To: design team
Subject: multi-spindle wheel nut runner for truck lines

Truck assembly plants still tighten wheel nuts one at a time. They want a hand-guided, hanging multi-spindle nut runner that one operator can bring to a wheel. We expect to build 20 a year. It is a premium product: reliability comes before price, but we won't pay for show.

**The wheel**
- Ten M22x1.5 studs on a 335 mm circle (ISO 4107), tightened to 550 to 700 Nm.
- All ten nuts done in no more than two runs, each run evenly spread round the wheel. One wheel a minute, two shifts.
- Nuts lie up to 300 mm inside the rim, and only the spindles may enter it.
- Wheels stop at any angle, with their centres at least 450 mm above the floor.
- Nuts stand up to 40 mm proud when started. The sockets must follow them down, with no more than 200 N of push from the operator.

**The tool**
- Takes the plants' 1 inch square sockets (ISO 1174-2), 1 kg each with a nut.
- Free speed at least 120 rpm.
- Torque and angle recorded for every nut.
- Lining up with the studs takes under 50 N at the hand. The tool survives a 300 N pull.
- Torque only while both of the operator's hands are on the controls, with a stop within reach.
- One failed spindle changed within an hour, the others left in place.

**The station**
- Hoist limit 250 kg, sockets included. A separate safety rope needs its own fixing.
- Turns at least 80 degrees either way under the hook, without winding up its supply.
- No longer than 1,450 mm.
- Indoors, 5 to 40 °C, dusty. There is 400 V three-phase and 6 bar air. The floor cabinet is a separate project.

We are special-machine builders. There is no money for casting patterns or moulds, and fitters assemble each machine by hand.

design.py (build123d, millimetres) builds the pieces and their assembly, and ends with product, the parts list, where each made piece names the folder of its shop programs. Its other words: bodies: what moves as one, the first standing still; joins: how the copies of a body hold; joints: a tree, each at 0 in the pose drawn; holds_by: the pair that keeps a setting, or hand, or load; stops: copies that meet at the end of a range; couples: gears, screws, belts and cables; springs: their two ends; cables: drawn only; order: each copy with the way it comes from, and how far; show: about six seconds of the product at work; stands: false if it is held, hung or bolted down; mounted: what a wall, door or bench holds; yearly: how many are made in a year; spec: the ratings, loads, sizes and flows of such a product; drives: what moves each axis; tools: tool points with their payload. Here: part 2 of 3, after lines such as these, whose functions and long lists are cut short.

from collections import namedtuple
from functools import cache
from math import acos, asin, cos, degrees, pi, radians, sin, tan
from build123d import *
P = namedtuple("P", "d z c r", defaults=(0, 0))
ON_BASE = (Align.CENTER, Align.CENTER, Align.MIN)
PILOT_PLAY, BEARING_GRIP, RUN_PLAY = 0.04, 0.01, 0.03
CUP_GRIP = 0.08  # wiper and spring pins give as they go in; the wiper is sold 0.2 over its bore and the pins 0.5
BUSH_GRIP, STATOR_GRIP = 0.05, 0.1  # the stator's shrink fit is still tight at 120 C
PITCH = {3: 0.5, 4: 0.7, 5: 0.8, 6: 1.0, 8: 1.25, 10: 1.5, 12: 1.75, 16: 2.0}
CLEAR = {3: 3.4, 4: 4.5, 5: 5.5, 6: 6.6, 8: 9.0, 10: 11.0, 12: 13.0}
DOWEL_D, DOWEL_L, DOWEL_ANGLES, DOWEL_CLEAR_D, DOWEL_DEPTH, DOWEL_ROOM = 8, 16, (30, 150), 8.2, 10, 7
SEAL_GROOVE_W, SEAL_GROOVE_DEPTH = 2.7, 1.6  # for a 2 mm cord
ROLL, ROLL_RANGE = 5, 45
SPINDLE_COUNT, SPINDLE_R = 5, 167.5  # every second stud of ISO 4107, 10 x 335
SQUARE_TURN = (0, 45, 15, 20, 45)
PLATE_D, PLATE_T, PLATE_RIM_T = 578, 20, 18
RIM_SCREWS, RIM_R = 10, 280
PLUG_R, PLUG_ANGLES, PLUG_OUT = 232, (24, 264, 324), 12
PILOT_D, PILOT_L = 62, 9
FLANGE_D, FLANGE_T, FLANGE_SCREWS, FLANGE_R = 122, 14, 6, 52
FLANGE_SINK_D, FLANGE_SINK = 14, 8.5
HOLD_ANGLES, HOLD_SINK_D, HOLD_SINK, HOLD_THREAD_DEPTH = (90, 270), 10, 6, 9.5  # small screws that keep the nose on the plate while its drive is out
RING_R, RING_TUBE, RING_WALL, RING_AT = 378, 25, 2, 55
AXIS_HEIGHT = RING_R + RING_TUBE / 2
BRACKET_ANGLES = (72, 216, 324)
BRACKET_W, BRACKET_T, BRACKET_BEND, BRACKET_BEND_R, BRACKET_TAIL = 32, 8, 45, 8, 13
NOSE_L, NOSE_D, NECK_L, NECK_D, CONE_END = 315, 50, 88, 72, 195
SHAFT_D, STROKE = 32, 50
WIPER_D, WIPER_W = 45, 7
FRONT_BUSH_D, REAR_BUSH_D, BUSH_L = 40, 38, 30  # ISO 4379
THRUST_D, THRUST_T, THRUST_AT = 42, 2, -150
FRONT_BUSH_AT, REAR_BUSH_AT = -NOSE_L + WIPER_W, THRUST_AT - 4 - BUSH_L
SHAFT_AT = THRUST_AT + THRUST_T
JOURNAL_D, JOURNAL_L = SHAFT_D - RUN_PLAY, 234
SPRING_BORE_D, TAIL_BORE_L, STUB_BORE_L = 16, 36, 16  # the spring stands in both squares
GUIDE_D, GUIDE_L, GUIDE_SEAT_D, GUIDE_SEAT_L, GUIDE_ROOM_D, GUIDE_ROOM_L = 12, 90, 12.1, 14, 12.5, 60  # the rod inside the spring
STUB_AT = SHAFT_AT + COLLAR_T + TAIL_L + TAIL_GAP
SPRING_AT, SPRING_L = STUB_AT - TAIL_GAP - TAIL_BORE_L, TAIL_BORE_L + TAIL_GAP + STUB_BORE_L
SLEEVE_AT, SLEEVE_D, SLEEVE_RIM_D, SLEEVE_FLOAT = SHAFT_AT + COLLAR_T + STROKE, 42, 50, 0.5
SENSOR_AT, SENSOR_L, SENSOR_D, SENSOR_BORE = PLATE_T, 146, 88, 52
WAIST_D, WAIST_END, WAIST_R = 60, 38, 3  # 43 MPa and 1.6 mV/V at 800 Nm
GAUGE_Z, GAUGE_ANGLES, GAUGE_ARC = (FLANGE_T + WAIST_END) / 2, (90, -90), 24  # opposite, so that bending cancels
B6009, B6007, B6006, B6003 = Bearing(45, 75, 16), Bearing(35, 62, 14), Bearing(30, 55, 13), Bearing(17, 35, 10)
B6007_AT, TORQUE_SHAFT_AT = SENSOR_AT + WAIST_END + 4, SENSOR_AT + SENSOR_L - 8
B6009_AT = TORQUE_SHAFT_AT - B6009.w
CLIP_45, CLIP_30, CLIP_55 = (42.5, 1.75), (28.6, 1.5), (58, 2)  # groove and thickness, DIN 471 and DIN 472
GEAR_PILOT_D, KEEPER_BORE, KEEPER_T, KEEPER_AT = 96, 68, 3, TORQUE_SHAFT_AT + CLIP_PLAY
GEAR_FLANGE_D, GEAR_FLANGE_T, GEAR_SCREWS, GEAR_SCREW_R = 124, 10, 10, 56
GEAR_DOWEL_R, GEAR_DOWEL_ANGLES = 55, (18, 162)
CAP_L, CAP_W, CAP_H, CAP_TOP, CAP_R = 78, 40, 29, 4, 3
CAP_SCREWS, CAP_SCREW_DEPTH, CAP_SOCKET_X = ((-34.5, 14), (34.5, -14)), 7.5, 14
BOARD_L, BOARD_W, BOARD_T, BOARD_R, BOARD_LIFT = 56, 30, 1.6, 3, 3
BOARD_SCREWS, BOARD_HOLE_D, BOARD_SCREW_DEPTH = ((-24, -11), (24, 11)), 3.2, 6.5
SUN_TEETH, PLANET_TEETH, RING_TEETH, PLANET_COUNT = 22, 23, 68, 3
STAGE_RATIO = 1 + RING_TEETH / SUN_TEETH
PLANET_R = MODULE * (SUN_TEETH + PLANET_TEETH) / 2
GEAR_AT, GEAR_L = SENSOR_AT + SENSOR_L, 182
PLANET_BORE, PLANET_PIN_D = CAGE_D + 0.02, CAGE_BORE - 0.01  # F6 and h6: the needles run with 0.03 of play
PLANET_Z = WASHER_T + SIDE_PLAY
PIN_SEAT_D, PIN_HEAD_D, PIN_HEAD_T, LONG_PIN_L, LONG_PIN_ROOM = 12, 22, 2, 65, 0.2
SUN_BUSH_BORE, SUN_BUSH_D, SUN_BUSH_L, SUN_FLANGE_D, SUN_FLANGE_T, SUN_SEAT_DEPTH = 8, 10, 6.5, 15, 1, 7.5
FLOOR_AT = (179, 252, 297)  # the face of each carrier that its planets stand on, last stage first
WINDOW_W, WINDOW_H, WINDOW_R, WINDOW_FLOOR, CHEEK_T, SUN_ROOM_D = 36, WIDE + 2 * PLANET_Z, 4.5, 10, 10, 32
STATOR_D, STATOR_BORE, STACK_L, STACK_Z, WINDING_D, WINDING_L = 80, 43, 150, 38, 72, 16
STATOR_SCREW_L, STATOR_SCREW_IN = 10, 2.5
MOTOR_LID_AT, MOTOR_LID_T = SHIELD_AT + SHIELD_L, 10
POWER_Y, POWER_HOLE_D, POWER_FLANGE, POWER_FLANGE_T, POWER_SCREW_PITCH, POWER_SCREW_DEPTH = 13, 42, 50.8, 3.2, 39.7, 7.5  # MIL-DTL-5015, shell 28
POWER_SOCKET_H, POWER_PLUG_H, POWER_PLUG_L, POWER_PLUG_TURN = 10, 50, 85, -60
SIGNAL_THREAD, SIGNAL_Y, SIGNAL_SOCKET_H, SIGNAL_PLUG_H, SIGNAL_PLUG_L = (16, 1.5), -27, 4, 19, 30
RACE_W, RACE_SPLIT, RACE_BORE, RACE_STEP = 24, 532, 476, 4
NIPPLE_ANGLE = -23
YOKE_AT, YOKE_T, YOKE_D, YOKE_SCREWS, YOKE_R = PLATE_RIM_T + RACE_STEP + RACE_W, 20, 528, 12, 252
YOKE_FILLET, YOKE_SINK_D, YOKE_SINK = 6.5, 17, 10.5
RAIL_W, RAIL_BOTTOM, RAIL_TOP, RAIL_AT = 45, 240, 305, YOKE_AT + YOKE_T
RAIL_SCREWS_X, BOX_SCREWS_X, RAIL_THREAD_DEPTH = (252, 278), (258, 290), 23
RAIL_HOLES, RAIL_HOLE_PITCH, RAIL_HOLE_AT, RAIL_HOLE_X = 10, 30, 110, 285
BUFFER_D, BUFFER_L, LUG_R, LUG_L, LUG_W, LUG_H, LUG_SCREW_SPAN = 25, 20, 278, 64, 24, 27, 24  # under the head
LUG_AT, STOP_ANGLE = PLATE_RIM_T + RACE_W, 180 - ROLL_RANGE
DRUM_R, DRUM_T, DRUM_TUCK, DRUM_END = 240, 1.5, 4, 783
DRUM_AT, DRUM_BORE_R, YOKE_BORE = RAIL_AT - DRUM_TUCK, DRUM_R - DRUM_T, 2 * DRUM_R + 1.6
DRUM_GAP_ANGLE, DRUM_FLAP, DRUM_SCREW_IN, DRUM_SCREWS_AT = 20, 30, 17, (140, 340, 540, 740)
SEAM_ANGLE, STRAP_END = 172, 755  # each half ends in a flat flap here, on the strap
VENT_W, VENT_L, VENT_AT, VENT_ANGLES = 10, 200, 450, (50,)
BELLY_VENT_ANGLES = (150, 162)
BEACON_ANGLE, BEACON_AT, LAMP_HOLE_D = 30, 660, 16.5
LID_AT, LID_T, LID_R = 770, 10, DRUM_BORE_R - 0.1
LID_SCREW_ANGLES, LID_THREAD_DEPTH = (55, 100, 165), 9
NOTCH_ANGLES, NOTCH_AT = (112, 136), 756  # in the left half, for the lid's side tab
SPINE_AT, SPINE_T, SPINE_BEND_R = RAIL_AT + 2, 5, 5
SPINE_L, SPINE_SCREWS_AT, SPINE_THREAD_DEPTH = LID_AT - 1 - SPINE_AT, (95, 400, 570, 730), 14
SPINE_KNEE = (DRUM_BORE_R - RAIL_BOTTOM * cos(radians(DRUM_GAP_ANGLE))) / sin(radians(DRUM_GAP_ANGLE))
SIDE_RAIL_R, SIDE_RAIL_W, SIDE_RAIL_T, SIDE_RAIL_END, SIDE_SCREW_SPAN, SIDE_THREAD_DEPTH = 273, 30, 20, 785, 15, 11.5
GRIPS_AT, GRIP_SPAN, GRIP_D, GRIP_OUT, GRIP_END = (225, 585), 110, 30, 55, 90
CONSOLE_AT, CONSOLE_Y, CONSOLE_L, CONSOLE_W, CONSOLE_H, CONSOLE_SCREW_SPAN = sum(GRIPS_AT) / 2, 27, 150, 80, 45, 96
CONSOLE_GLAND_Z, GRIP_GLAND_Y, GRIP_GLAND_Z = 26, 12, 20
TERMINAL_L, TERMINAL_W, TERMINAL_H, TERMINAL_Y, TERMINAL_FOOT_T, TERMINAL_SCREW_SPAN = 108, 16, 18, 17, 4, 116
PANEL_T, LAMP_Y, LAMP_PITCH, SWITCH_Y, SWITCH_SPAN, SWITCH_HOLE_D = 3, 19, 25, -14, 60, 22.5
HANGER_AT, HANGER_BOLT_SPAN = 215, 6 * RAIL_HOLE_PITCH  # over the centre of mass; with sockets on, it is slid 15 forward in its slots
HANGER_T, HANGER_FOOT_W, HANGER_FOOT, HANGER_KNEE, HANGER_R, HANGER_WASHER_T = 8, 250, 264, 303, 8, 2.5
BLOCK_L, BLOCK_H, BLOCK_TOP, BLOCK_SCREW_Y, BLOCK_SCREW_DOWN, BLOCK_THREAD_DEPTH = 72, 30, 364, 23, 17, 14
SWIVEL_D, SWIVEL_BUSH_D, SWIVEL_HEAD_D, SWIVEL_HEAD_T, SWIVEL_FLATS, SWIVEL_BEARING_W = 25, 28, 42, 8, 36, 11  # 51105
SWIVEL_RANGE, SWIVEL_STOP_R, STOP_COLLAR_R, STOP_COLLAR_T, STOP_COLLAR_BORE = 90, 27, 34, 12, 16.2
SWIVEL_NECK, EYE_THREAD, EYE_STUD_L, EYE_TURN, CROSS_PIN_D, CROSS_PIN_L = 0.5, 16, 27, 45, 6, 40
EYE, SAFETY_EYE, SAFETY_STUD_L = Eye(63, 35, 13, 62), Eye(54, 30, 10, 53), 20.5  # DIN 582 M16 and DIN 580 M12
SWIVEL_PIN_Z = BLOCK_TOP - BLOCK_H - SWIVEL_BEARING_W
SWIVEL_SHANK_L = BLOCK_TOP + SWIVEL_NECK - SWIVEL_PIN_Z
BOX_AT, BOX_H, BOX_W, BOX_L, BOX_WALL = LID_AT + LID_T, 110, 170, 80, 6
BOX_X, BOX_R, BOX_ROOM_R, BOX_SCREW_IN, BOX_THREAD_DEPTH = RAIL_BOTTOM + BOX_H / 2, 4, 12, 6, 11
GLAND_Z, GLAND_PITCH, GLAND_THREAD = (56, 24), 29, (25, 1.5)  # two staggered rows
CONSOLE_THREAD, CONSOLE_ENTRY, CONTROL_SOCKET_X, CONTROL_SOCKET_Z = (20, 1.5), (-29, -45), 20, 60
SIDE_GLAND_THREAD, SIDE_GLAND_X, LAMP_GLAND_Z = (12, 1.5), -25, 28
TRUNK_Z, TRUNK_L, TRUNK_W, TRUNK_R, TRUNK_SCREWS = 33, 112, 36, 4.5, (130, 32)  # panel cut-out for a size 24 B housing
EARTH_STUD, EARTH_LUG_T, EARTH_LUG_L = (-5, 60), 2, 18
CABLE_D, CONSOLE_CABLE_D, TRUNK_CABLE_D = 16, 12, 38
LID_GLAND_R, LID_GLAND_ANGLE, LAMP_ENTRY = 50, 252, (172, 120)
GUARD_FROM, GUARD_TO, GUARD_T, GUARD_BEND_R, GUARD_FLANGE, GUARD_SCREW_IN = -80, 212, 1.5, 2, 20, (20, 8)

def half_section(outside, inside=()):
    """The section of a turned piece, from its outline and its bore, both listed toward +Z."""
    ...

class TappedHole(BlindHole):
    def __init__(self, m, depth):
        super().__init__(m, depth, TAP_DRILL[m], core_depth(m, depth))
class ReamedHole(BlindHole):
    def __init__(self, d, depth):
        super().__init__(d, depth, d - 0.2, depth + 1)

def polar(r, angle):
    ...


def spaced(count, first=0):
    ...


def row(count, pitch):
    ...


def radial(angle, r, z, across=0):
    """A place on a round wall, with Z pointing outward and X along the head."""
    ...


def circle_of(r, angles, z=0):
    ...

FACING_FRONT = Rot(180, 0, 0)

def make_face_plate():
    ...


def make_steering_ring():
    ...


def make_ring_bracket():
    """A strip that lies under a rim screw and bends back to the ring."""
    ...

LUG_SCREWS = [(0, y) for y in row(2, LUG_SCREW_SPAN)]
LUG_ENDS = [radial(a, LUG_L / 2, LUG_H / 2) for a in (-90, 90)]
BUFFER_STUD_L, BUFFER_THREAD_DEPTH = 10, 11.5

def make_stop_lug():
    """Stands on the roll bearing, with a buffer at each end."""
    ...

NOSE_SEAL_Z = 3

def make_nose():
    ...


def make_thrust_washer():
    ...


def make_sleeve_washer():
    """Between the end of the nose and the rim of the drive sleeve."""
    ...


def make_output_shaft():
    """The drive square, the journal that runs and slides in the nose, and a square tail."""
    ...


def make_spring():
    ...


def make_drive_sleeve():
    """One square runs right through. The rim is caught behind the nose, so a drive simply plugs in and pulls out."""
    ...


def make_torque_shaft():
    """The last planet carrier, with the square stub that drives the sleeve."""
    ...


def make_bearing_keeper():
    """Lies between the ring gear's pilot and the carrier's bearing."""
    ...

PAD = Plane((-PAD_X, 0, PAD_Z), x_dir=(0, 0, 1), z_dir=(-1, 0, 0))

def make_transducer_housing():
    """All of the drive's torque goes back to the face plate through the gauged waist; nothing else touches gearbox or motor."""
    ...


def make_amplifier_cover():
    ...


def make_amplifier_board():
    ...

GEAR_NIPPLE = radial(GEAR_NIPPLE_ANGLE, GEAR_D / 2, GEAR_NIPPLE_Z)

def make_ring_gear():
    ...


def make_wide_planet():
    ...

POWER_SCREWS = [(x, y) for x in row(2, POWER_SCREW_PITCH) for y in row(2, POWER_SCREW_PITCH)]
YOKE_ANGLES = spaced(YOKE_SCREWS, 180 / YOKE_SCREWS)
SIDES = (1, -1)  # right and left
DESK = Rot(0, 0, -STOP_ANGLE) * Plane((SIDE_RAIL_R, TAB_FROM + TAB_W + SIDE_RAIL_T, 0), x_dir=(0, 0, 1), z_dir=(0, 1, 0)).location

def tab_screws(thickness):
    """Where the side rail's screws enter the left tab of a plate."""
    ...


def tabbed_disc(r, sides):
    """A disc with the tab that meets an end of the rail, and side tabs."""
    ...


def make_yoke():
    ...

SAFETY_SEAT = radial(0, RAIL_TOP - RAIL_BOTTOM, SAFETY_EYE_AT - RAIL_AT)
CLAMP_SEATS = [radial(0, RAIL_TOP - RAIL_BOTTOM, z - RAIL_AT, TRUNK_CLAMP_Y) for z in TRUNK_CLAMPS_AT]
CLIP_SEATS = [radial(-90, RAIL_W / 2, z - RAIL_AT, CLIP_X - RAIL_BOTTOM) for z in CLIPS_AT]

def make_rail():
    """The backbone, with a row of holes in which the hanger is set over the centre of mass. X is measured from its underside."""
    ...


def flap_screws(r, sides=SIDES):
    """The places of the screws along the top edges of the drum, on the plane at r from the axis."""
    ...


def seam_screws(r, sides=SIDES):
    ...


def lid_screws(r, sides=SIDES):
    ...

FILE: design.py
@cache
def make_spine():
    """A shallow steel roof under the rail, to whose wings the drum cover is screwed."""
    knee = Vector(RAIL_BOTTOM, SPINE_KNEE)
    hollow = knee - Vector(SPINE_T, SPINE_T * tan(radians(DRUM_GAP_ANGLE / 2)))
    tips = [Vector(polar(r, DRUM_GAP_ANGLE)) for r in (DRUM_BORE_R, DRUM_BORE_R - SPINE_T)]
    with BuildPart() as spine:
        with BuildSketch(Plane.XY.offset(SPINE_AT)) as section:
            Polygon((RAIL_BOTTOM, 0), knee, *tips, hollow, (RAIL_BOTTOM - SPINE_T, 0), align=None)
            fillet(section.vertices().sort_by_distance(knee)[0], SPINE_BEND_R + SPINE_T)
            fillet(section.vertices().sort_by_distance(hollow)[0], SPINE_BEND_R)
            mirror(about=Plane.XZ)
        extrude(amount=SPINE_L, dir=(0, 0, 1))
        with Locations([radial(0, RAIL_BOTTOM, at) for at in SPINE_SCREWS_AT]):
            Hole(CLEAR[6] / 2, SPINE_T)
        with Locations(flap_screws(DRUM_BORE_R)):
            Hole(5 / 2, SPINE_T + 1)
    return spine.part


@cache
def make_seam_strap():
    """A shallow V inside the bottom of the drum, to which both halves are screwed."""
    outer, inner = ([polar(r, SEAM_ANGLE), (r / cos(radians(SEAM_ANGLE)), 0), polar(r, -SEAM_ANGLE)] for r in (DRUM_BORE_R, DRUM_BORE_R - SPINE_T))
    with BuildPart() as strap:
        with BuildSketch(Plane.XY.offset(SPINE_AT)) as section:
            Polygon(*outer, *inner[::-1], align=None)
            fillet(section.vertices().sort_by_distance(outer[1])[0], SPINE_BEND_R + SPINE_T)
            fillet(section.vertices().sort_by_distance(inner[1])[0], SPINE_BEND_R)
        extrude(amount=STRAP_END - SPINE_AT, dir=(0, 0, 1))
        with Locations(seam_screws(DRUM_BORE_R)):
            Hole(5 / 2, SPINE_T + 1)
    return strap.part


SEAM_FLAP = DRUM_BORE_R * tan(radians(180 - SEAM_ANGLE)) - 0.5


@cache
def make_right_drum_cover():
    """Half of the drum, rolled between two flat flaps. Drawn back out of the yoke, it lifts off sideways."""
    with BuildPart() as cover:
        with BuildSketch(Plane(Rot(0, 0, DRUM_GAP_ANGLE) * Plane.XZ.location)):
            with Locations((DRUM_BORE_R, DRUM_AT)):
                Rectangle(DRUM_T, DRUM_END - DRUM_AT, align=Align.MIN)
        revolve(axis=Axis.Z, revolution_arc=SEAM_ANGLE - DRUM_GAP_ANGLE)
        for angle, flap in ((DRUM_GAP_ANGLE, -DRUM_FLAP), (SEAM_ANGLE, SEAM_FLAP)):
            with BuildSketch(Plane(radial(angle, DRUM_BORE_R, SPINE_AT, flap / 2))):
                Rectangle(DRUM_END - SPINE_AT, abs(flap), align=(Align.MIN, Align.CENTER))
            extrude(amount=DRUM_T)
        with BuildSketch(*[Plane(radial(a, DRUM_R, VENT_AT)) for a in VENT_ANGLES + BELLY_VENT_ANGLES]):
            SlotOverall(VENT_L, VENT_W)
        extrude(amount=2 * DRUM_T, both=True, mode=Mode.SUBTRACT)
        with Locations([p for screws in (flap_screws, seam_screws, lid_screws) for p in screws(DRUM_R, SIDES[:1])]):
            Hole(CLEAR[6] / 2, 2 * DRUM_T)
        with Locations(radial(BEACON_ANGLE, DRUM_R, BEACON_AT)):
            Hole(LAMP_HOLE_D / 2, 2 * DRUM_T)
    return cover.part


@cache
def make_left_drum_cover():
    with BuildPart() as cover:
        add(make_right_drum_cover())
        mirror(about=Plane.XZ, mode=Mode.REPLACE)
        with BuildSketch(Plane.XY.offset(NOTCH_AT)):
            Polygon((0, 0), *[polar(2 * DRUM_R, -a) for a in NOTCH_ANGLES[::-1]], align=None)
        extrude(amount=DRUM_END - NOTCH_AT, dir=(0, 0, 1), mode=Mode.SUBTRACT)
    return cover.part


LID_GLANDS = [p * FACING_FRONT for p in circle_of(LID_GLAND_R, spaced(SPINDLE_COUNT, LID_GLAND_ANGLE))]
LAMP_ENTRIES = [Pos(LAMP_ENTRY[0], side * LAMP_ENTRY[1], LID_T) for side in SIDES]
GUARD_SCREWS = [(x, side * (BOX_W / 2 + GUARD_FLANGE - GUARD_SCREW_IN[1])) for side in SIDES for x in (GUARD_FROM + GUARD_SCREW_IN[0], GUARD_TO - GUARD_SCREW_IN[0])]
LID_THREADS = [(GLAND_THREAD, LID_GLANDS), (SIDE_GLAND_THREAD, LAMP_ENTRIES), ((5, PITCH[5]), [Pos(*p, LID_T) for p in GUARD_SCREWS])]


@cache
def make_rear_lid():
    with BuildPart() as lid:
        extrude(tabbed_disc(LID_R, SIDES[1:]), LID_T)
        with Locations(*[(x, 0) for x in BOX_SCREWS_X]):
            Hole(CLEAR[10] / 2, LID_T)
        for (d, _), places in LID_THREADS:
            with Locations(places):
                Hole(d / 2, LID_T)
        with Locations([Pos(0, 0, -LID_AT) * p for p in lid_screws(LID_R)]):
            TappedHole(5, LID_THREAD_DEPTH)
        with Locations(tab_screws(LID_T)):
            TappedHole(5, SIDE_THREAD_DEPTH)
    return lid.part


@cache
def make_cable_guard():
    """A hat section on the rear lid, over the spindles' cables on their way up to the box."""
    side, top, t = BOX_W / 2, BOX_L, GUARD_T
    with BuildPart() as guard:
        with BuildSketch(Plane.YZ.offset(GUARD_FROM)) as section:
            Polygon((0, top - t), (side - t, top - t), (side - t, 0), (side + GUARD_FLANGE, 0), (side + GUARD_FLANGE, t), (side, t), (side, top), (0, top), align=None)
            for corners, r in ((((side - t, top - t), (side, t)), GUARD_BEND_R), (((side, top), (side - t, 0)), GUARD_BEND_R + t)):
                fillet([section.vertices().sort_by_distance((*p, 0))[0] for p in corners], r)
            mirror(about=Plane.YZ)
        extrude(amount=GUARD_TO - GUARD_FROM, dir=(1, 0, 0))
        with Locations(*GUARD_SCREWS):
            Hole(CLEAR[6] / 2, t)
    return guard.part


HANGER_OUTLINE = [(side * x, y) for side, way in ((1, 1), (-1, -1))
                  for x, y in [(HANGER_FOOT_W / 2, HANGER_FOOT), (HANGER_FOOT_W / 2, HANGER_KNEE), (BLOCK_L / 2, BLOCK_TOP - BLOCK_H), (BLOCK_L / 2, BLOCK_TOP)][::way]]
HANGER_BOLTS = [(RAIL_HOLE_AT + y - HANGER_AT, RAIL_HOLE_X) for y in (0, HANGER_BOLT_SPAN)]
HANGER_SCREWS = [(x, BLOCK_TOP - BLOCK_SCREW_DOWN) for x in row(2, 2 * BLOCK_SCREW_Y)]


@cache
def make_hanger_plate():
    with BuildPart() as plate:
        with BuildSketch() as outline:
            Polygon(*HANGER_OUTLINE, align=None)
            fillet(outline.vertices(), HANGER_R)
            with Locations(*[(x, RAIL_HOLE_X) for x in row(2, HANGER_BOLT_SPAN)]):
                SlotCenterToCenter(RAIL_HOLE_PITCH, CLEAR[12], mode=Mode.SUBTRACT)
            with Locations(*HANGER_SCREWS):
                Circle(CLEAR[8] / 2, mode=Mode.SUBTRACT)
        extrude(amount=HANGER_T)
    return plate.part


@cache
def make_swivel_block():
    with BuildPart() as block:
        Box(RAIL_W, BLOCK_L, BLOCK_H, align=(Align.CENTER, Align.CENTER, Align.MAX))
        Hole(SWIVEL_BUSH_D / 2)
        chamfer(block.edges().filter_by(GeomType.CIRCLE), 0.5)
        with Locations([radial(a, RAIL_W / 2, -BLOCK_SCREW_DOWN, y) for a in (0, 180) for y in row(2, 2 * BLOCK_SCREW_Y)]):
            TappedHole(8, BLOCK_THREAD_DEPTH)
        with Locations((0, -SWIVEL_STOP_R)):
            ReamedHole(DOWEL_D, DOWEL_DEPTH)
    return block.part


SWIVEL_PIN_OUTSIDE = [
    P(SWIVEL_HEAD_D, -SWIVEL_HEAD_T, c=1), P(SWIVEL_HEAD_D, 0, c=0.5), P(SWIVEL_D - RUN_PLAY, 0), P(SWIVEL_D - RUN_PLAY, SWIVEL_SHANK_L, c=0.5),
    P(EYE_THREAD, SWIVEL_SHANK_L, r=0.8), P(EYE_THREAD, SWIVEL_SHANK_L + EYE_STUD_L, c=1.5)]
CROSS_PINS = [radial(90, 0, SWIVEL_SHANK_L + STOP_COLLAR_T / 2), radial(90 + EYE_TURN, 0, SWIVEL_SHANK_L + STOP_COLLAR_T + EYE.base_h / 2)]


@cache
def make_swivel_pin():
    """Stop collar and eye nut are each locked on it by a cross pin; flats on the head hold it while the nut is tightened."""
    with BuildPart() as pin:
        revolve(half_section(SWIVEL_PIN_OUTSIDE), Axis.Z)
        with BuildSketch():
            Circle(SWIVEL_HEAD_D / 2 + 1)
            Rectangle(SWIVEL_FLATS, 2 * SWIVEL_HEAD_D, mode=Mode.SUBTRACT)
        extrude(amount=-SWIVEL_HEAD_T, mode=Mode.SUBTRACT)
        with Locations(CROSS_PINS):
            Hole(CROSS_PIN_D / 2)
    return pin.part


def stop_collar_outline():
    """A hub, and a half disc whose two edges meet the stop a quarter turn each way."""
    with BuildSketch() as outline:
        Circle(STOP_COLLAR_R)
        split(bisect_by=Plane.XZ.offset(-DOWEL_D / 2), keep=Keep.BOTTOM)
        Circle(SWIVEL_HEAD_D / 2)
        fillet([v for v in outline.vertices() if abs(v.Y - DOWEL_D / 2) < 0.01], 2)
    return outline.sketch


@cache
def make_stop_collar():
    """The eye nut's seat."""
    with BuildPart() as collar:
        extrude(stop_collar_outline(), STOP_COLLAR_T, dir=(0, 0, 1))
        with Locations(FACING_FRONT):
            CounterSinkHole(STOP_COLLAR_BORE / 2, STOP_COLLAR_BORE / 2 + 1, STOP_COLLAR_T, 90)
        with Locations(radial(90, 0, STOP_COLLAR_T / 2)):
            Hole(CROSS_PIN_D / 2)
    return collar.part


def corner_screws(length, width):
    return [(x, y) for x in row(2, length - 2 * BOX_SCREW_IN) for y in row(2, width - 2 * BOX_SCREW_IN)]


def open_box(length, width, height):
    """A milled box, with a thread for its cover in each corner."""
    with BuildPart() as box:
        with BuildSketch():
            RectangleRounded(length, width, BOX_R)
        extrude(amount=height)
        with BuildSketch(Plane.XY.offset(BOX_WALL)):
            RectangleRounded(length - 2 * BOX_WALL, width - 2 * BOX_WALL, BOX_ROOM_R)
        extrude(amount=height, mode=Mode.SUBTRACT)
        with Locations(*[(*p, height) for p in corner_screws(length, width)]):
            TappedHole(4, BOX_THREAD_DEPTH)
    return box.part


def cover_of(length, width, *holes):
    """The cover of such a box; holes are diameters with their places."""
    with BuildPart() as cover:
        with BuildSketch():
            RectangleRounded(length, width, BOX_R)
            for d, places in ((CLEAR[4], corner_screws(length, width)), *holes):
                with Locations(*places):
                    Circle(d / 2, mode=Mode.SUBTRACT)
        extrude(amount=PANEL_T)
    return cover.part


GLANDS = [radial(180, BOX_H / 2, GLAND_Z[k % 2], -y) for k, y in enumerate(row(SPINDLE_COUNT, GLAND_PITCH))]
SIDE_GLANDS = [radial(side * 90, BOX_W / 2, LAMP_GLAND_Z, -side * SIDE_GLAND_X) for side in SIDES]
CONSOLE_INLET, CONTROL_SEAT = Pos(*CONSOLE_ENTRY) * FACING_FRONT, radial(90, BOX_W / 2, CONTROL_SOCKET_Z, -CONTROL_SOCKET_X)
TRUNK = radial(0, BOX_H / 2, TRUNK_Z)
TRUNK_HOLES = [(x, y) for x in row(2, TRUNK_SCREWS[1]) for y in row(2, TRUNK_SCREWS[0])]


@cache
def make_panel_box():
    with BuildPart() as box:
        add(open_box(BOX_H, BOX_W, BOX_L))
        with BuildSketch(Plane(TRUNK)):
            RectangleRounded(TRUNK_W, TRUNK_L, TRUNK_R)
        extrude(amount=-BOX_WALL, mode=Mode.SUBTRACT)
        with Locations([TRUNK * Pos(*p) for p in TRUNK_HOLES]):
            Hole(4 / 2, BOX_WALL)
        with Locations(GLANDS):
            Hole(GLAND_THREAD[0] / 2, BOX_WALL + 2)
        with Locations(SIDE_GLANDS):
            Hole(SIDE_GLAND_THREAD[0] / 2, BOX_WALL)
        with Locations(CONSOLE_INLET, CONTROL_SEAT):
            Hole(CONSOLE_THREAD[0] / 2, BOX_WALL)
        with Locations(*[(x - BOX_X, 0) for x in BOX_SCREWS_X]):
            Hole(CLEAR[10] / 2, BOX_WALL)
        with Locations(EARTH_STUD):
            Hole(5 / 2, BOX_WALL)
    return box.part


@cache
def make_box_cover():
    return cover_of(BOX_H, BOX_W)


# ---- Controls

SIDE_SCREWS = [(x, y) for x in (YOKE_AT + YOKE_T / 2, LID_AT + LID_T / 2) for y in row(2, SIDE_SCREW_SPAN)]
GRIP_SCREWS = [(middle + x, 0) for middle in GRIPS_AT for x in row(2, GRIP_SPAN)]
CONSOLE_SCREWS = [(x, -CONSOLE_Y) for x in row(2, CONSOLE_SCREW_SPAN)]


@cache
def make_side_rail():
    """Runs from the yoke to the lid, and carries both grips and the console."""
    with BuildPart() as rail:
        with Locations((YOKE_AT, 0)):
            Box(SIDE_RAIL_END - YOKE_AT, SIDE_RAIL_W, SIDE_RAIL_T, align=(Align.MIN, Align.CENTER, Align.MAX))
        for d, places in ((CLEAR[6], SIDE_SCREWS), (CLEAR[8], GRIP_SCREWS)):
            with Locations(*places):
                Hole(d / 2, SIDE_RAIL_T)
        with Locations(*[(CONSOLE_AT + x, 0) for x, _ in CONSOLE_SCREWS]):
            TappedHole(6, SIDE_THREAD_DEPTH)
    return rail.part


CONSOLE_GLAND = radial(-90, CONSOLE_W / 2, CONSOLE_GLAND_Z)
GRIP_GLANDS = [radial(90 + 90 * end, CONSOLE_L / 2, GRIP_GLAND_Z, -end * GRIP_GLAND_Y) for end in (1, -1)]
LAMPS = [(x, LAMP_Y) for x in row(SPINDLE_COUNT, LAMP_PITCH)]
TERMINAL_SCREWS = [(x, TERMINAL_Y) for x in row(2, TERMINAL_SCREW_SPAN)]
SWITCHES = [(x, SWITCH_Y) for x in row(2, SWITCH_SPAN)]  # stop button, and the switch for tightening or loosening


@cache
def make_console_box():
    with BuildPart() as box:
        add(open_box(CONSOLE_L, CONSOLE_W, CONSOLE_H))
        with Locations(CONSOLE_GLAND):
            Hole(CONSOLE_THREAD[0] / 2, BOX_WALL)
        with Locations(GRIP_GLANDS):
            Hole(SIDE_GLAND_THREAD[0] / 2, BOX_WALL)
        with Locations(*CONSOLE_SCREWS):
            Hole(CLEAR[6] / 2, BOX_WALL)
        with Locations(*TERMINAL_SCREWS):
            Hole(3 / 2, BOX_WALL)
    return box.part


@cache
def make_panel():
    return cover_of(CONSOLE_L, CONSOLE_W, (LAMP_HOLE_D, LAMPS), (SWITCH_HOLE_D, SWITCHES))


# ---- Bought parts

CAP_HEAD = {3: (5.5, 2.5), 4: (7, 3), 5: (8.5, 4), 6: (10, 5), 8: (13, 6), 10: (16, 8)}  # head and key, ISO 4762
BUTTON_HEAD = {4: (7.6, 2.2, 2.5), 5: (9.5, 2.75, 3), 6: (10.5, 3.3, 4)}  # head, height and key, ISO 7380
LAMP_THREAD, STOP_THREAD, LAMP_STEM, PLUG_THREAD_L = (16, 1.0), (22, 1.0), 14, 9
LAMP_NUT_W, PANEL_NUT_T = 20, 6
POWER_MATE, CONTROL_MATE, SIGNAL_MATE, POWER_STEM, SIGNAL_STEM = (44.45, 1.41), (23, 1.0), (12, 1.0), 12, 8
TRUNK_FLANGE_T, TRUNK_INSERT_L, GLAND_STEM, GLAND_L, STOP_BLOCK_L = 5, 18, 8, 22, 32
NIPPLE_STUD_L, RACE_THREAD_L, LUG_THREAD_L, GRIP_THREAD_L = 5, 22, 16, 14


def turned(outside, inside=(), key=None):
    """A plain round part; key is the size, top and depth of a hexagon socket."""
    with BuildPart() as part:
        revolve(half_section(outside, inside), Axis.Z)
        if key:
            with BuildSketch(Plane.XY.offset(key[1])):
                RegularPolygon(key[0] / 2, 6, major_radius=False)
            extrude(amount=-key[2], mode=Mode.SUBTRACT)
    return part.part


def hexagon(across, z):
    with BuildSketch(Plane.XY.offset(z)) as sketch:
        RegularPolygon(across / 2, 6, major_radius=False)
    return sketch.sketch


def shank(m, length):
    return [P(m, -length, c=min(0.12 * m, 0.6)), P(m, 0)]


@cache
def make_ring(bore, d, width):
    return turned([P(d, 0), P(d, width)], [P(bore, 0), P(bore, width)])


@cache
def make_cap_screw(m, length):
    head, key = CAP_HEAD[m]
    return turned([*shank(m, length), P(head, 0), P(head, m, c=0.09 * m)], key=(key, m, 0.55 * m))


@cache
def make_button_screw(m, length):
    head, height, key = BUTTON_HEAD[m]
    return turned([*shank(m, length), P(head, 0), P(head, 0.15 * height), P(0.85 * head, 0.5 * height, r=m / 2), P(0.45 * head, height)], key=(key, height, 0.6 * height))


@cache
def make_countersunk_screw():
    return turned([P(5, -12, c=0.5), P(5, -3.1), P(11.2, 0)], key=(3, 0, 2.2))


@cache
def make_set_screw(m, length):
    return turned(shank(m, length), key=(m / 2, 0, 0.5 * m))


@cache
def make_dowel(d, length):
    return turned([P(d, 0, c=0.6), P(d, length, c=0.6)])


@cache
def make_hanger_bolt():
    with BuildPart() as bolt:
        revolve(half_section(shank(12, 85)), Axis.Z)
        extrude(hexagon(18, 0), 7.5)
    return bolt.part


@cache
def make_nut(m, across, height, collar=0):
    with BuildPart() as nut:
        revolve(half_section([P(across * 1.16, 0, c=0.08 * across), P(across * 1.16, height, c=0.08 * across)]), Axis.Z)
        extrude(hexagon(across, 0), height, mode=Mode.INTERSECT)
        if collar:
            with Locations((0, 0, height)):
                Cone(0.47 * across, 0.4 * across, collar, align=ON_BASE)
        Hole(m / 2)
    return nut.part


def race_split(bearing):
    return bearing.bore + 0.32 * (bearing.d - bearing.bore)


def make_inner_ring(bearing):
    return make_ring(bearing.bore, race_split(bearing), bearing.w)


def make_outer_ring(bearing):
    return make_ring(race_split(bearing) + 0.4, bearing.d, bearing.w)


@cache
def make_circlip(bore, d, thickness):
    with BuildPart() as clip:
        with BuildSketch():
            Circle(d / 2)
            Circle(bore / 2, mode=Mode.SUBTRACT)
            Rectangle(d, d / 10, align=(Align.MIN, Align.CENTER), mode=Mode.SUBTRACT)
        extrude(amount=thickness)
    return clip.part


@cache
def make_o_ring(bore, cord):
    with BuildPart() as ring:
        Torus((bore + cord) / 2, cord / 2)
    return ring.part


@cache
def make_wiper():
    return turned([P(WIPER_D + CUP_GRIP, 0, c=0.4), P(WIPER_D + CUP_GRIP, WIPER_W, c=0.5)], [P(36, 0), P(36, 3), P(SHAFT_D, 4), P(SHAFT_D, 5), P(36, WIPER_W)])


@cache
def make_strain_gauge():
    with BuildPart() as gauge:
        with BuildSketch(Plane.XZ):
            with Locations((WAIST_D / 2 + 0.4, 0)):
                Rectangle(0.8, 12)
        revolve(axis=Axis.Z, revolution_arc=GAUGE_ARC)
    return gauge.part


@cache
def make_sun_bush():
    d = SUN_BUSH_D + BUSH_GRIP
    return turned([P(d, -SUN_BUSH_L, c=0.4), P(d, 0), P(SUN_FLANGE_D, 0), P(SUN_FLANGE_D, SUN_FLANGE_T)], [P(SUN_BUSH_BORE, -SUN_BUSH_L), P(SUN_BUSH_BORE, SUN_FLANGE_T, c=0.5)])


@cache
def make_nose_bush(d):
    bore = JOURNAL_D + 0.06
    return turned([P(d + BUSH_GRIP, 0, c=0.5), P(d + BUSH_GRIP, BUSH_L, c=0.5)], [P(bore, 0, c=0.5), P(bore, BUSH_L, c=0.5)])


@cache
def make_stator():
    d, end = STATOR_D + STATOR_GRIP, STACK_L + WINDING_L
    with BuildPart() as stator:
        add(turned([P(WINDING_D, -WINDING_L, r=4), P(WINDING_D, 0), P(d, 0), P(d, STACK_L), P(WINDING_D, STACK_L), P(WINDING_D, end, r=3)],
                   [P(STATOR_BORE + 3, -WINDING_L, r=4), P(STATOR_BORE + 3, 0), P(STATOR_BORE, 0), P(STATOR_BORE, STACK_L), P(STATOR_BORE + 3, STACK_L), P(STATOR_BORE + 3, end, r=3)]))
        with Locations(radial(0, STATOR_D / 2, STACK_L / 2)):
            Hole(5.2 / 2, STATOR_SCREW_IN)
    return stator.part


@cache
def make_power_socket():
    with BuildPart() as socket:
        revolve(half_section([P(POWER_HOLE_D - 0.7, -POWER_STEM), P(POWER_HOLE_D - 0.7, 0), P(POWER_MATE[0], 0), P(POWER_MATE[0], POWER_SOCKET_H + PLUG_THREAD_L)]), Axis.Z)
        with BuildSketch():
            RectangleRounded(POWER_FLANGE, POWER_FLANGE, 5)
        extrude(amount=POWER_FLANGE_T)
        with Locations(*POWER_SCREWS):
            Hole(3.7 / 2, POWER_FLANGE_T)
    return socket.part


@cache
def make_socket(thread, stem, across, collar, mate):
    with BuildPart() as socket:
        revolve(half_section([P(thread[0], -stem), P(thread[0], 0), P(mate[0], 0), P(mate[0], collar + PLUG_THREAD_L)]), Axis.Z)
        extrude(hexagon(across, 0), collar)
    return socket.part


@cache
def make_angle_plug(mate, collar, height, length, outlet):
    """A keyed plug with a coupling nut; its cable leaves toward -X."""
    d = mate[0]
    with BuildPart() as plug:
        revolve(half_section([P(d + 4, collar, c=0.5), P(d + 4, collar + 10, c=0.5), P(d + 2, collar + 10), P(d + 2, height + outlet / 2 + 2.5, r=3)],
                             [P(d, collar), P(d, collar + PLUG_THREAD_L), P(0, collar + PLUG_THREAD_L), P(0, height + outlet / 2 + 2.5)]), Axis.Z)
        with BuildSketch(Plane.YZ.offset(-d / 4)):
            with Locations((0, height)):
                Circle(outlet / 2)
        extrude(amount=d / 4 - length)
    return plug.part


LUG = Rot(0, 0, 180) * Pos(LUG_R, 0)


@cache
def make_outer_race():
    with BuildPart() as race:
        revolve(half_section([P(PLATE_D, 0, c=0.5), P(PLATE_D, RACE_W, c=0.5)], [P(RACE_SPLIT, 0, c=0.5), P(RACE_SPLIT, RACE_W)]), Axis.Z)
        with PolarLocations(RIM_R, RIM_SCREWS):
            Hole(6 / 2, RACE_THREAD_L)
        with Locations([LUG * Pos(*p, RACE_W) for p in LUG_SCREWS]):
            Hole(6 / 2, LUG_THREAD_L)
        with Locations(radial(NIPPLE_ANGLE, PLATE_D / 2, RACE_W / 2)):
            Hole(6 / 2, NIPPLE_STUD_L + 3)
    return race.part


@cache
def make_inner_race():
    with BuildPart() as race:
        revolve(half_section([P(RACE_SPLIT - 0.4, 0), P(RACE_SPLIT - 0.4, RACE_W)], [P(RACE_BORE, 0), P(RACE_BORE, RACE_W)]), Axis.Z)
        with Locations(circle_of(YOKE_R, YOKE_ANGLES)):
            Hole(8 / 2)
    return race.part


@cache
def make_buffer():
    return turned([*shank(6, BUFFER_STUD_L), P(BUFFER_D, 0), P(BUFFER_D, BUFFER_L, r=2)])


@cache
def make_grease_nipple():
    with BuildPart() as nipple:
        revolve(half_section([*shank(6, NIPPLE_STUD_L), P(4.5, 4), P(4.5, 7), P(6.5, 8.5, r=1.5), P(4, 11)]), Axis.Z)
        extrude(hexagon(7, 0), 3)
    return nipple.part


@cache
def make_lamp(d, height):
    return turned([P(LAMP_THREAD[0], -LAMP_STEM), P(LAMP_THREAD[0], 0), P(d, 0), P(d, height, r=min(d / 4, height / 2))])


@cache
def make_stop_button():
    return turned([P(20, -STOP_BLOCK_L), P(20, -LAMP_STEM), P(STOP_THREAD[0], -LAMP_STEM), P(STOP_THREAD[0], 0), P(30, 0), P(30, 10, c=1),
                   P(20, 10), P(20, 18), P(40, 18, r=1.5), P(40, 32, r=8)])


@cache
def make_selector():
    with BuildPart() as selector:
        add(turned([P(20, -STOP_BLOCK_L), P(20, -LAMP_STEM), P(STOP_THREAD[0], -LAMP_STEM), P(STOP_THREAD[0], 0), P(30, 0), P(30, 10, c=1)]))
        with BuildSketch(Plane.XY.offset(10)):
            SlotOverall(26, 7)
        extrude(amount=14)
    return selector.part


@cache
def make_terminal_block():
    with BuildPart() as block:
        Box(TERMINAL_L, TERMINAL_W, TERMINAL_H, align=ON_BASE)
        with BuildSketch():
            SlotCenterToCenter(TERMINAL_SCREW_SPAN, TERMINAL_W / 2)
            with GridLocations(TERMINAL_SCREW_SPAN, 0, 2, 1):
                Circle(CLEAR[3] / 2, mode=Mode.SUBTRACT)
        extrude(amount=TERMINAL_FOOT_T)
    return block.part


@cache
def make_gland(d, across, bore):
    with BuildPart() as gland:
        revolve(half_section([P(d, -GLAND_STEM), P(d, 5.5), P(across + 1.7, 5.5, c=0.5), P(across + 1.7, GLAND_L, r=2.3)]), Axis.Z)
        extrude(hexagon(across, 0), 3.5)
        Hole(bore / 2)
    return gland.part


@cache
def make_earth_lug():
    with BuildPart() as lug:
        with BuildSketch():
            Circle(5)
            Rectangle(EARTH_LUG_L, 6, align=(Align.MIN, Align.CENTER))
        extrude(amount=EARTH_LUG_T)
        with Locations((EARTH_LUG_L, 0)):
            Box(8, 6, 6, align=(Align.MAX, Align.CENTER, Align.MIN))
        Hole(5.3 / 2)
    return lug.part


Clip = namedtuple("Clip", "bore band width m")
TRUNK_CLAMP, CABLE_CLIP = Clip(TRUNK_CABLE_D, 3, 25, 8), Clip(CONSOLE_CABLE_D, 2, 15, 5)


def clip_middle(bore, band, width, m):
    """The middle of a P-clip's cable, from its screw."""
    return bore / 2 + band + CAP_HEAD[m][0] / 2 + 1, bore / 2 + band + 0.2


@cache
def make_p_clip(bore, band, width, m):
    reach, height = clip_middle(bore, band, width, m)
    with BuildPart() as clip:
        with BuildSketch(Plane.YZ):
            with Locations((-m, 0)):
                Rectangle(m + reach, band, align=Align.MIN)
            with Locations((reach, height)):
                Circle(bore / 2 + band)
                Circle(bore / 2, mode=Mode.SUBTRACT)
        extrude(amount=width / 2, both=True)
        Hole(CLEAR[m] / 2, band)
    return clip.part


@cache
def make_trunk_socket():
    with BuildPart() as socket:
        with BuildSketch():
            RectangleRounded(43, TRUNK_SCREWS[0] + 10, 4)
            with Locations(*TRUNK_HOLES):
                Circle(CLEAR[4] / 2, mode=Mode.SUBTRACT)
        extrude(amount=TRUNK_FLANGE_T)
        with BuildSketch():
            RectangleRounded(42, TRUNK_SCREWS[0] - 10, 5)
        extrude(amount=29)
        with BuildSketch():
            RectangleRounded(TRUNK_W - 2, TRUNK_L - 2, TRUNK_R)
        extrude(amount=-TRUNK_INSERT_L)
        with BuildSketch(Plane.XY.offset(29)):
            RectangleRounded(TRUNK_W - 2, TRUNK_L - 2, 3)
        extrude(amount=-12, mode=Mode.SUBTRACT)
    return socket.part


@cache
def make_grip():
    """A bow handle with a start button under the thumb."""
    with BuildPart() as grip:
        with BuildSketch(Plane.YZ):
            with Locations((0, GRIP_OUT)):
                Circle(GRIP_D / 2)
        extrude(amount=GRIP_END, both=True)
        fillet(grip.edges().filter_by(GeomType.CIRCLE), 4)
        with BuildSketch():
            with GridLocations(GRIP_SPAN + 20, 0, 2, 1):
                SlotOverall(44, 24)
        extrude(amount=GRIP_OUT)
        with Locations((GRIP_SPAN / 2 + 10, 0, GRIP_OUT)):
            Cylinder(9, GRIP_D / 2 + 5, align=ON_BASE)
        with GridLocations(GRIP_SPAN, 0, 2, 1):
            Hole(8 / 2, GRIP_THREAD_L)
    return grip.part


def lifting_eye(size):
    with BuildPart() as eye:
        with Locations((0, 0, size.h - size.d / 2)):
            Torus((size.d + size.bore) / 4, (size.d - size.bore) / 4, rotation=(90, 0, 0))
        Cone(size.bore / 2, size.bore / 2 - 2, size.base_h, align=ON_BASE)
    return eye.part


@cache
def make_eye_nut():
    with BuildPart() as eye:
        add(lifting_eye(EYE))
        Hole(EYE_THREAD / 2, EYE.base_h + 4)
        with Locations(radial(90, 0, EYE.base_h / 2)):
            Hole(CROSS_PIN_D / 2)
    return eye.part


@cache
def make_safety_eye():
    with BuildPart() as eye:
        revolve(half_section(shank(12, SAFETY_STUD_L)), Axis.Z)
        add(lifting_eye(SAFETY_EYE))
    return eye.part


# ---- Where things stand

FRAME = Plane((0, 0, AXIS_HEIGHT), x_dir=(0, 0, 1), z_dir=(0, 1, 0)).location
HEAD = FRAME * Rot(0, 0, ROLL)
SPINDLES = [HEAD * Rot(0, 0, a) * Pos(SPINDLE_R, 0) for a in spaced(SPINDLE_COUNT)]
HANGER = Pos(0, HANGER_AT, AXIS_HEIGHT)
BLOCK = HANGER * Pos(0, 0, BLOCK_TOP)
SWIVEL_PIN = HANGER * Pos(0, 0, SWIVEL_PIN_Z)
RAIL = FRAME * Pos(RAIL_BOTTOM, 0, RAIL_AT)
LID = FRAME * Pos(0, 0, LID_AT)
BOX = FRAME * Pos(BOX_X, 0, BOX_AT)
SIDE_RAIL = FRAME * DESK
GRIPS = [SIDE_RAIL * Pos(x, 0) * Rot(0, 0, 180) for x in GRIPS_AT]
CONSOLE = SIDE_RAIL * Pos(CONSOLE_AT, CONSOLE_Y)
PANEL = CONSOLE * Pos(0, 0, CONSOLE_H)
LAMP_NUT_R = (DRUM_BORE_R ** 2 - (LAMP_NUT_W / 2) ** 2) ** 0.5
ALL = range(SPINDLE_COUNT)
STAGES = range(3)


def at(z):
    return Pos(0, 0, z)


def on(base, places):
    return [base * p for p in places]

def hanger_seats(side):
    """Where the two bolts come out of the hanger plate on one side."""
    return [HANGER * radial(90 - 90 * side, RAIL_W / 2 + HANGER_T, z, side * y) for y, z in HANGER_BOLTS]


def fixed(*places):
    """These places on every spindle."""
    return [s * p for s in SPINDLES for p in places]


def turn_of(k, stage):
    """How far the carrier of a stage stands turned on spindle k; stage 3 is the rotor."""
    return (SQUARE_TURN[k] - spaced(SPINDLE_COUNT)[k]) * STAGE_RATIO ** stage


def turning(stage, *places):
    """These places on every spindle, turned with the carrier of a stage."""
    return [SPINDLES[k] * Rot(0, 0, turn_of(k, stage)) * p for k in ALL for p in places]


def planet_places(stages, *heights):
    """The planets' axes in these stages, each turned as it has rolled round the ring gear."""
    return [SPINDLES[k] * Rot(0, 0, a) * Pos(PLANET_R, 0, FLOOR_AT[stage] + z) * Rot(0, 0, -a * RING_TEETH / PLANET_TEETH)
            for k in ALL for stage in stages for a in spaced(PLANET_COUNT, turn_of(k, stage)) for z in heights]


ON_PAD = at(SENSOR_AT) * PAD.location
MOTOR_TOP = MOTOR_LID_AT + MOTOR_LID_T
POWER_SEAT = Pos(0, POWER_Y, MOTOR_TOP)
POWER_PLUG = POWER_SEAT * Rot(0, 0, POWER_PLUG_TURN)
SIGNAL_SEATS = (ON_PAD * Pos(CAP_SOCKET_X, 0, CAP_H) * Rot(0, 0, 180), Pos(0, SIGNAL_Y, MOTOR_TOP))
SEAL_MID = NOSE_SEAL_Z + SEAL_GROOVE_W / 2
RIM_ANGLES = spaced(RIM_SCREWS)
COVER_SCREWS = [p for side in SIDES for screws in (seam_screws, flap_screws, lid_screws) for p in screws(DRUM_R, [side])]

if __name__ == "__main__":
    assembly = Compound(children=[
        SWIVEL_PIN * make_swivel_pin(),  # Swivel pin-1
        BLOCK * at(SWIVEL_NECK) * make_stop_collar(),  # Stop collar-1
        BLOCK * at(SWIVEL_NECK + STOP_COLLAR_T) * Rot(0, 0, EYE_TURN) * make_eye_nut(),  # Eye nut-1
        *[SWIVEL_PIN * p * at(-CROSS_PIN_L / 2) * make_ring(0.6 * CROSS_PIN_D, CROSS_PIN_D + CUP_GRIP, CROSS_PIN_L) for p in CROSS_PINS],  # Cross pin
        SWIVEL_PIN * make_ring(SWIVEL_D, SWIVEL_HEAD_D, SWIVEL_BEARING_W / 2),  # Swivel bearing lower-1
        SWIVEL_PIN * at(SWIVEL_BEARING_W / 2) * make_ring(SWIVEL_D + 1, SWIVEL_HEAD_D, SWIVEL_BEARING_W / 2),  # Swivel bearing upper-1
        BLOCK * make_swivel_block(),  # Swivel block-1
        BLOCK * at(-BLOCK_H) * make_ring(SWIVEL_D + RUN_PLAY, SWIVEL_BUSH_D + BUSH_GRIP, BLOCK_H),  # Swivel bush-1
        BLOCK * Pos(0, -SWIVEL_STOP_R, -DOWEL_DEPTH) * make_dowel(DOWEL_D, DOWEL_L),  # Swivel stop-1
        *[HANGER * Plane.YZ.offset(x).location * make_hanger_plate() for x in (RAIL_W / 2, -RAIL_W / 2 - HANGER_T)],  # Hanger plate
        *[HANGER * radial(a, RAIL_W / 2 + HANGER_T, z, y) * make_cap_screw(8, 20) for a in (0, 180) for y, z in HANGER_SCREWS],  # Block screw
        *[p * make_ring(CLEAR[12], 24, HANGER_WASHER_T) for p in hanger_seats(-1) + hanger_seats(1)],  # Hanger washer
        *[p * at(HANGER_WASHER_T) * make_hanger_bolt() for p in hanger_seats(-1)],  # Hanger bolt
        *[p * at(HANGER_WASHER_T) * make_nut(12, 18, 10.8, 3.6) for p in hanger_seats(1)],  # Hanger nut
        RAIL * make_rail(),  # Rail-1
        RAIL * SAFETY_SEAT * make_safety_eye(),  # Safety eye-1
        *[RAIL * p * make_p_clip(*TRUNK_CLAMP) for p in CLAMP_SEATS],  # Trunk clamp
        *[RAIL * p * at(TRUNK_CLAMP.band) * make_cap_screw(8, 16) for p in CLAMP_SEATS],  # Clamp screw
        *[RAIL * p * make_p_clip(*CABLE_CLIP) for p in CLIP_SEATS],  # Cable clip
        *[RAIL * p * at(CABLE_CLIP.band) * make_cap_screw(5, 10) for p in CLIP_SEATS],  # Clip screw
        FRAME * make_spine(),  # Spine-1
        *[FRAME * radial(0, RAIL_BOTTOM - SPINE_T, z) * FACING_FRONT * make_button_screw(6, 16) for z in SPINE_SCREWS_AT],  # Spine screw
        FRAME * at(YOKE_AT) * make_yoke(),  # Yoke-1
        *[FRAME * Pos(x, 0, YOKE_AT + YOKE_SINK) * FACING_FRONT * make_cap_screw(10, 30) for x in RAIL_SCREWS_X],  # Rail screw
        *[FRAME * p * make_cap_screw(8, 40) for p in circle_of(YOKE_R, YOKE_ANGLES, RAIL_AT)],  # Yoke screw
        FRAME * at(PLATE_RIM_T + RACE_STEP) * make_inner_race(),  # Roll bearing inner-1
        FRAME * make_right_drum_cover(),  # Right drum cover-1
        FRAME * make_left_drum_cover(),  # Left drum cover-1
        FRAME * make_seam_strap(),  # Seam strap-1
        *[FRAME * p * make_button_screw(5, 8) for p in COVER_SCREWS],  # Cover screw
        *[FRAME * radial(side * BEACON_ANGLE, DRUM_R, BEACON_AT) * make_lamp(28, 26) for side in SIDES],  # Drum lamp
        *[FRAME * radial(side * BEACON_ANGLE, LAMP_NUT_R, BEACON_AT) * FACING_FRONT * make_nut(LAMP_THREAD[0], LAMP_NUT_W, PANEL_NUT_T) for side in SIDES],  # Lamp nut
        LID * make_rear_lid(),  # Rear lid-1
        LID * at(LID_T) * make_cable_guard(),  # Cable guard-1
        *[LID * Pos(*p, LID_T + GUARD_T) * make_button_screw(5, 10) for p in GUARD_SCREWS],  # Guard screw
        BOX * make_panel_box(),  # Panel box-1
        *[FRAME * Pos(x, 0, BOX_AT + BOX_WALL) * make_cap_screw(10, 35) for x in BOX_SCREWS_X],  # Box screw
        *[p * make_gland(GLAND_THREAD[0], 29, CABLE_D + 0.2) for p in [*on(BOX, GLANDS), *on(LID, LID_GLANDS)]],  # Spindle cable gland
        *[p * make_gland(SIDE_GLAND_THREAD[0], 15, 6.6) for p in [*on(BOX, SIDE_GLANDS), *on(LID, LAMP_ENTRIES), *on(CONSOLE, GRIP_GLANDS)]],  # Control cable gland
        *[p * make_gland(CONSOLE_THREAD[0], 24, CONSOLE_CABLE_D + 0.2) for p in (BOX * CONSOLE_INLET, CONSOLE * CONSOLE_GLAND)],  # Console cable gland
        BOX * CONTROL_SEAT * make_socket(CONSOLE_THREAD, GLAND_STEM, 25, POWER_SOCKET_H, CONTROL_MATE),  # Control socket-1
        BOX * TRUNK * make_trunk_socket(),  # Trunk socket-1
        *[BOX * TRUNK * Pos(*p, TRUNK_FLANGE_T) * make_cap_screw(4, 12) for p in TRUNK_HOLES],  # Socket screw
        BOX * Pos(*EARTH_STUD, BOX_WALL) * make_earth_lug(),  # Earth lug-1
        BOX * Pos(*EARTH_STUD, BOX_WALL + EARTH_LUG_T) * make_cap_screw(5, 8),  # Earth screw-1
        BOX * at(BOX_L) * make_box_cover(),  # Box cover-1
        *[BOX * Pos(*p, BOX_L + PANEL_T) * make_cap_screw(4, 12) for p in corner_screws(BOX_H, BOX_W)],  # Box cover screw
        SIDE_RAIL * make_side_rail(),  # Side rail-1
        *[SIDE_RAIL * Pos(*p) * make_cap_screw(5, 30) for p in SIDE_SCREWS],  # Side rail screw
        *[p * make_grip() for p in GRIPS],  # Control grip
        *[SIDE_RAIL * Pos(*p, -SIDE_RAIL_T) * FACING_FRONT * make_cap_screw(8, 30) for p in GRIP_SCREWS],  # Grip screw
        CONSOLE * make_console_box(),  # Console box-1
        *[CONSOLE * Pos(*p, BOX_WALL) * make_cap_screw(6, 16) for p in CONSOLE_SCREWS],  # Console screw
        CONSOLE * Pos(0, TERMINAL_Y, BOX_WALL) * make_terminal_block(),  # Terminal block-1
        *[CONSOLE * Pos(*p, BOX_WALL + TERMINAL_FOOT_T) * make_cap_screw(3, 10) for p in TERMINAL_SCREWS],  # Terminal screw
        PANEL * make_panel(),  # Panel-1
        *[PANEL * Pos(*p, PANEL_T) * make_cap_screw(4, 12) for p in corner_screws(CONSOLE_L, CONSOLE_W)],  # Panel screw
        *[PANEL * Pos(*p, PANEL_T) * make_lamp(22, 8) for p in LAMPS],  # Result lamp
        *[PANEL * Pos(*p) * FACING_FRONT * make_nut(LAMP_THREAD[0], LAMP_NUT_W, PANEL_NUT_T) for p in LAMPS],  # Lamp nut
        PANEL * Pos(*SWITCHES[0], PANEL_T) * make_stop_button(),  # Stop button-1
        PANEL * Pos(*SWITCHES[0]) * FACING_FRONT * make_nut(STOP_THREAD[0], 27, PANEL_NUT_T),  # Stop button nut-1
        PANEL * Pos(*SWITCHES[1], PANEL_T) * make_selector(),  # Direction switch-1
        PANEL * Pos(*SWITCHES[1]) * FACING_FRONT * make_nut(STOP_THREAD[0], 27, PANEL_NUT_T),  # Direction switch nut-1

        HEAD * make_face_plate(),  # Face plate-1
        *[HEAD * p * FACING_FRONT * make_set_screw(8, 30) for p in circle_of(PLUG_R, PLUG_ANGLES, -PLUG_OUT)],  # Plug screw
        HEAD * at(PLATE_RIM_T) * make_outer_race(),  # Roll bearing outer-1
        HEAD * radial(NIPPLE_ANGLE, PLATE_D / 2, PLATE_RIM_T + RACE_W / 2) * make_grease_nipple(),  # Grease nipple-1
        HEAD * LUG * at(LUG_AT) * make_stop_lug(),  # Stop lug-1
        *[HEAD * LUG * Pos(*p, LUG_AT + LUG_H) * make_cap_screw(6, 40) for p in LUG_SCREWS],  # Lug screw
        *[HEAD * LUG * at(LUG_AT) * p * make_buffer() for p in LUG_ENDS],  # Roll stop
        HEAD * at(RING_AT) * make_steering_ring(),  # Steering ring-1
        *[HEAD * Rot(0, 0, a) * Pos(RIM_R, 0) * make_ring_bracket() for a in BRACKET_ANGLES],  # Ring bracket
        *[HEAD * Pos(*polar(RIM_R, a), -BRACKET_T * (a in BRACKET_ANGLES)) * FACING_FRONT * make_cap_screw(6, 35) for a in RIM_ANGLES],  # Rim screw

        *[p * make_nose() for p in SPINDLES],  # Nose
        *[p * FACING_FRONT * make_cap_screw(8, 40) for p in fixed(*circle_of(FLANGE_R, spaced(FLANGE_SCREWS), FLANGE_SINK - FLANGE_T))],  # Nose screw
        *[p * FACING_FRONT * make_cap_screw(5, 16) for p in fixed(*circle_of(FLANGE_R, HOLD_ANGLES, HOLD_SINK - FLANGE_T))],  # Holding screw
        *[p * make_wiper() for p in fixed(at(-NOSE_L))],  # Wiper
        *[p * make_nose_bush(FRONT_BUSH_D) for p in fixed(at(FRONT_BUSH_AT))],  # Front bush
        *[p * make_nose_bush(REAR_BUSH_D) for p in fixed(at(REAR_BUSH_AT))],  # Rear bush
        *[p * make_thrust_washer() for p in fixed(at(THRUST_AT))],  # Thrust washer
        *[p * make_o_ring(58, 2) for p in fixed(at(SEAL_MID), at(SENSOR_AT - SEAL_MID))],  # Pilot O-ring
        *[p * make_output_shaft() for p in turning(0, at(SHAFT_AT))],  # Output shaft
        *[p * make_spring() for p in turning(0, at(SPRING_AT))],  # Spring
        *[p * make_dowel(GUIDE_D, GUIDE_L) for p in turning(0, at(STUB_AT + STUB_BORE_L + GUIDE_SEAT_L - GUIDE_L))],  # Spring guide
        *[p * make_sleeve_washer() for p in fixed(at(PILOT_L))],  # Sleeve washer
        *[p * make_drive_sleeve() for p in turning(0, at(SLEEVE_AT))],  # Drive sleeve

        *[p * make_transducer_housing() for p in fixed(at(SENSOR_AT))],  # Transducer housing
        *[p * make_dowel(DOWEL_D, DOWEL_L) for p in fixed(*circle_of(FLANGE_R, DOWEL_ANGLES, SENSOR_AT + DOWEL_DEPTH - DOWEL_L), *circle_of(GEAR_DOWEL_R, GEAR_DOWEL_ANGLES, GEAR_AT - DOWEL_DEPTH))],  # Dowel
        *[p * make_torque_shaft() for p in turning(0, at(TORQUE_SHAFT_AT))],  # Torque shaft
        *[p * make_bearing_keeper() for p in fixed(at(KEEPER_AT))],  # Bearing keeper
        *[p * make_inner_ring(B6009) for p in fixed(at(B6009_AT))],  # Carrier bearing inner
        *[p * make_outer_ring(B6009) for p in fixed(at(B6009_AT))],  # Carrier bearing outer
        *[p * make_circlip(CLIP_45[0], 50, CLIP_45[1]) for p in turning(0, at(B6009_AT - CLIP_45[1]))],  # Carrier circlip
        *[p * make_inner_ring(B6007) for p in fixed(at(B6007_AT))],  # Sleeve bearing inner
        *[p * make_outer_ring(B6007) for p in fixed(at(B6007_AT))],  # Sleeve bearing outer
        *[p * make_strain_gauge() for p in fixed(*[at(SENSOR_AT + GAUGE_Z) * Rot(0, 0, a - GAUGE_ARC / 2) for a in GAUGE_ANGLES])],  # Strain gauge
        *[p * make_ring(3.2, 6, BOARD_LIFT) for p in fixed(*[ON_PAD * Pos(*q) for q in BOARD_SCREWS])],  # Board spacer
        *[p * make_amplifier_board() for p in fixed(ON_PAD * at(BOARD_LIFT))],  # Amplifier board
        *[p * make_cap_screw(3, 10) for p in fixed(*[ON_PAD * Pos(*q, BOARD_LIFT + BOARD_T) for q in BOARD_SCREWS])],  # Board screw
        *[p * make_amplifier_cover() for p in fixed(ON_PAD)],  # Amplifier cover
        *[p * make_cap_screw(4, 35) for p in fixed(*[ON_PAD * Pos(*q, CAP_H) for q in CAP_SCREWS])],  # Amplifier screw
        *[p * make_socket(SIGNAL_THREAD, SIGNAL_STEM, 18, SIGNAL_SOCKET_H, SIGNAL_MATE) for p in fixed(*SIGNAL_SEATS)],  # Signal socket
        *[p * make_angle_plug(SIGNAL_MATE, SIGNAL_SOCKET_H, SIGNAL_PLUG_H, SIGNAL_PLUG_L, 9) for p in fixed(*SIGNAL_SEATS)],  # Signal plug

        *[p * make_ring_gear() for p in fixed(at(GEAR_AT))],  # Ring gear
        *[p * make_cap_screw(6, 20) for p in fixed(*circle_of(GEAR_SCREW_R, spaced(GEAR_SCREWS), GEAR_AT + GEAR_FLANGE_T))],  # Gearbox screw
        *[p * make_grease_nipple() for p in fixed(at(GEAR_AT) * GEAR_NIPPLE)],  # Gearbox nipple
        *[p * make_wide_planet() for p in planet_places([0], PLANET_Z)],  # Wide planet
        *[p * make_dowel(PLANET_PIN_D, LONG_PIN_L) for p in planet_places([0], WINDOW_H + CHEEK_T - LONG_PIN_L - LONG_PIN_ROOM)],  # Long planet pin
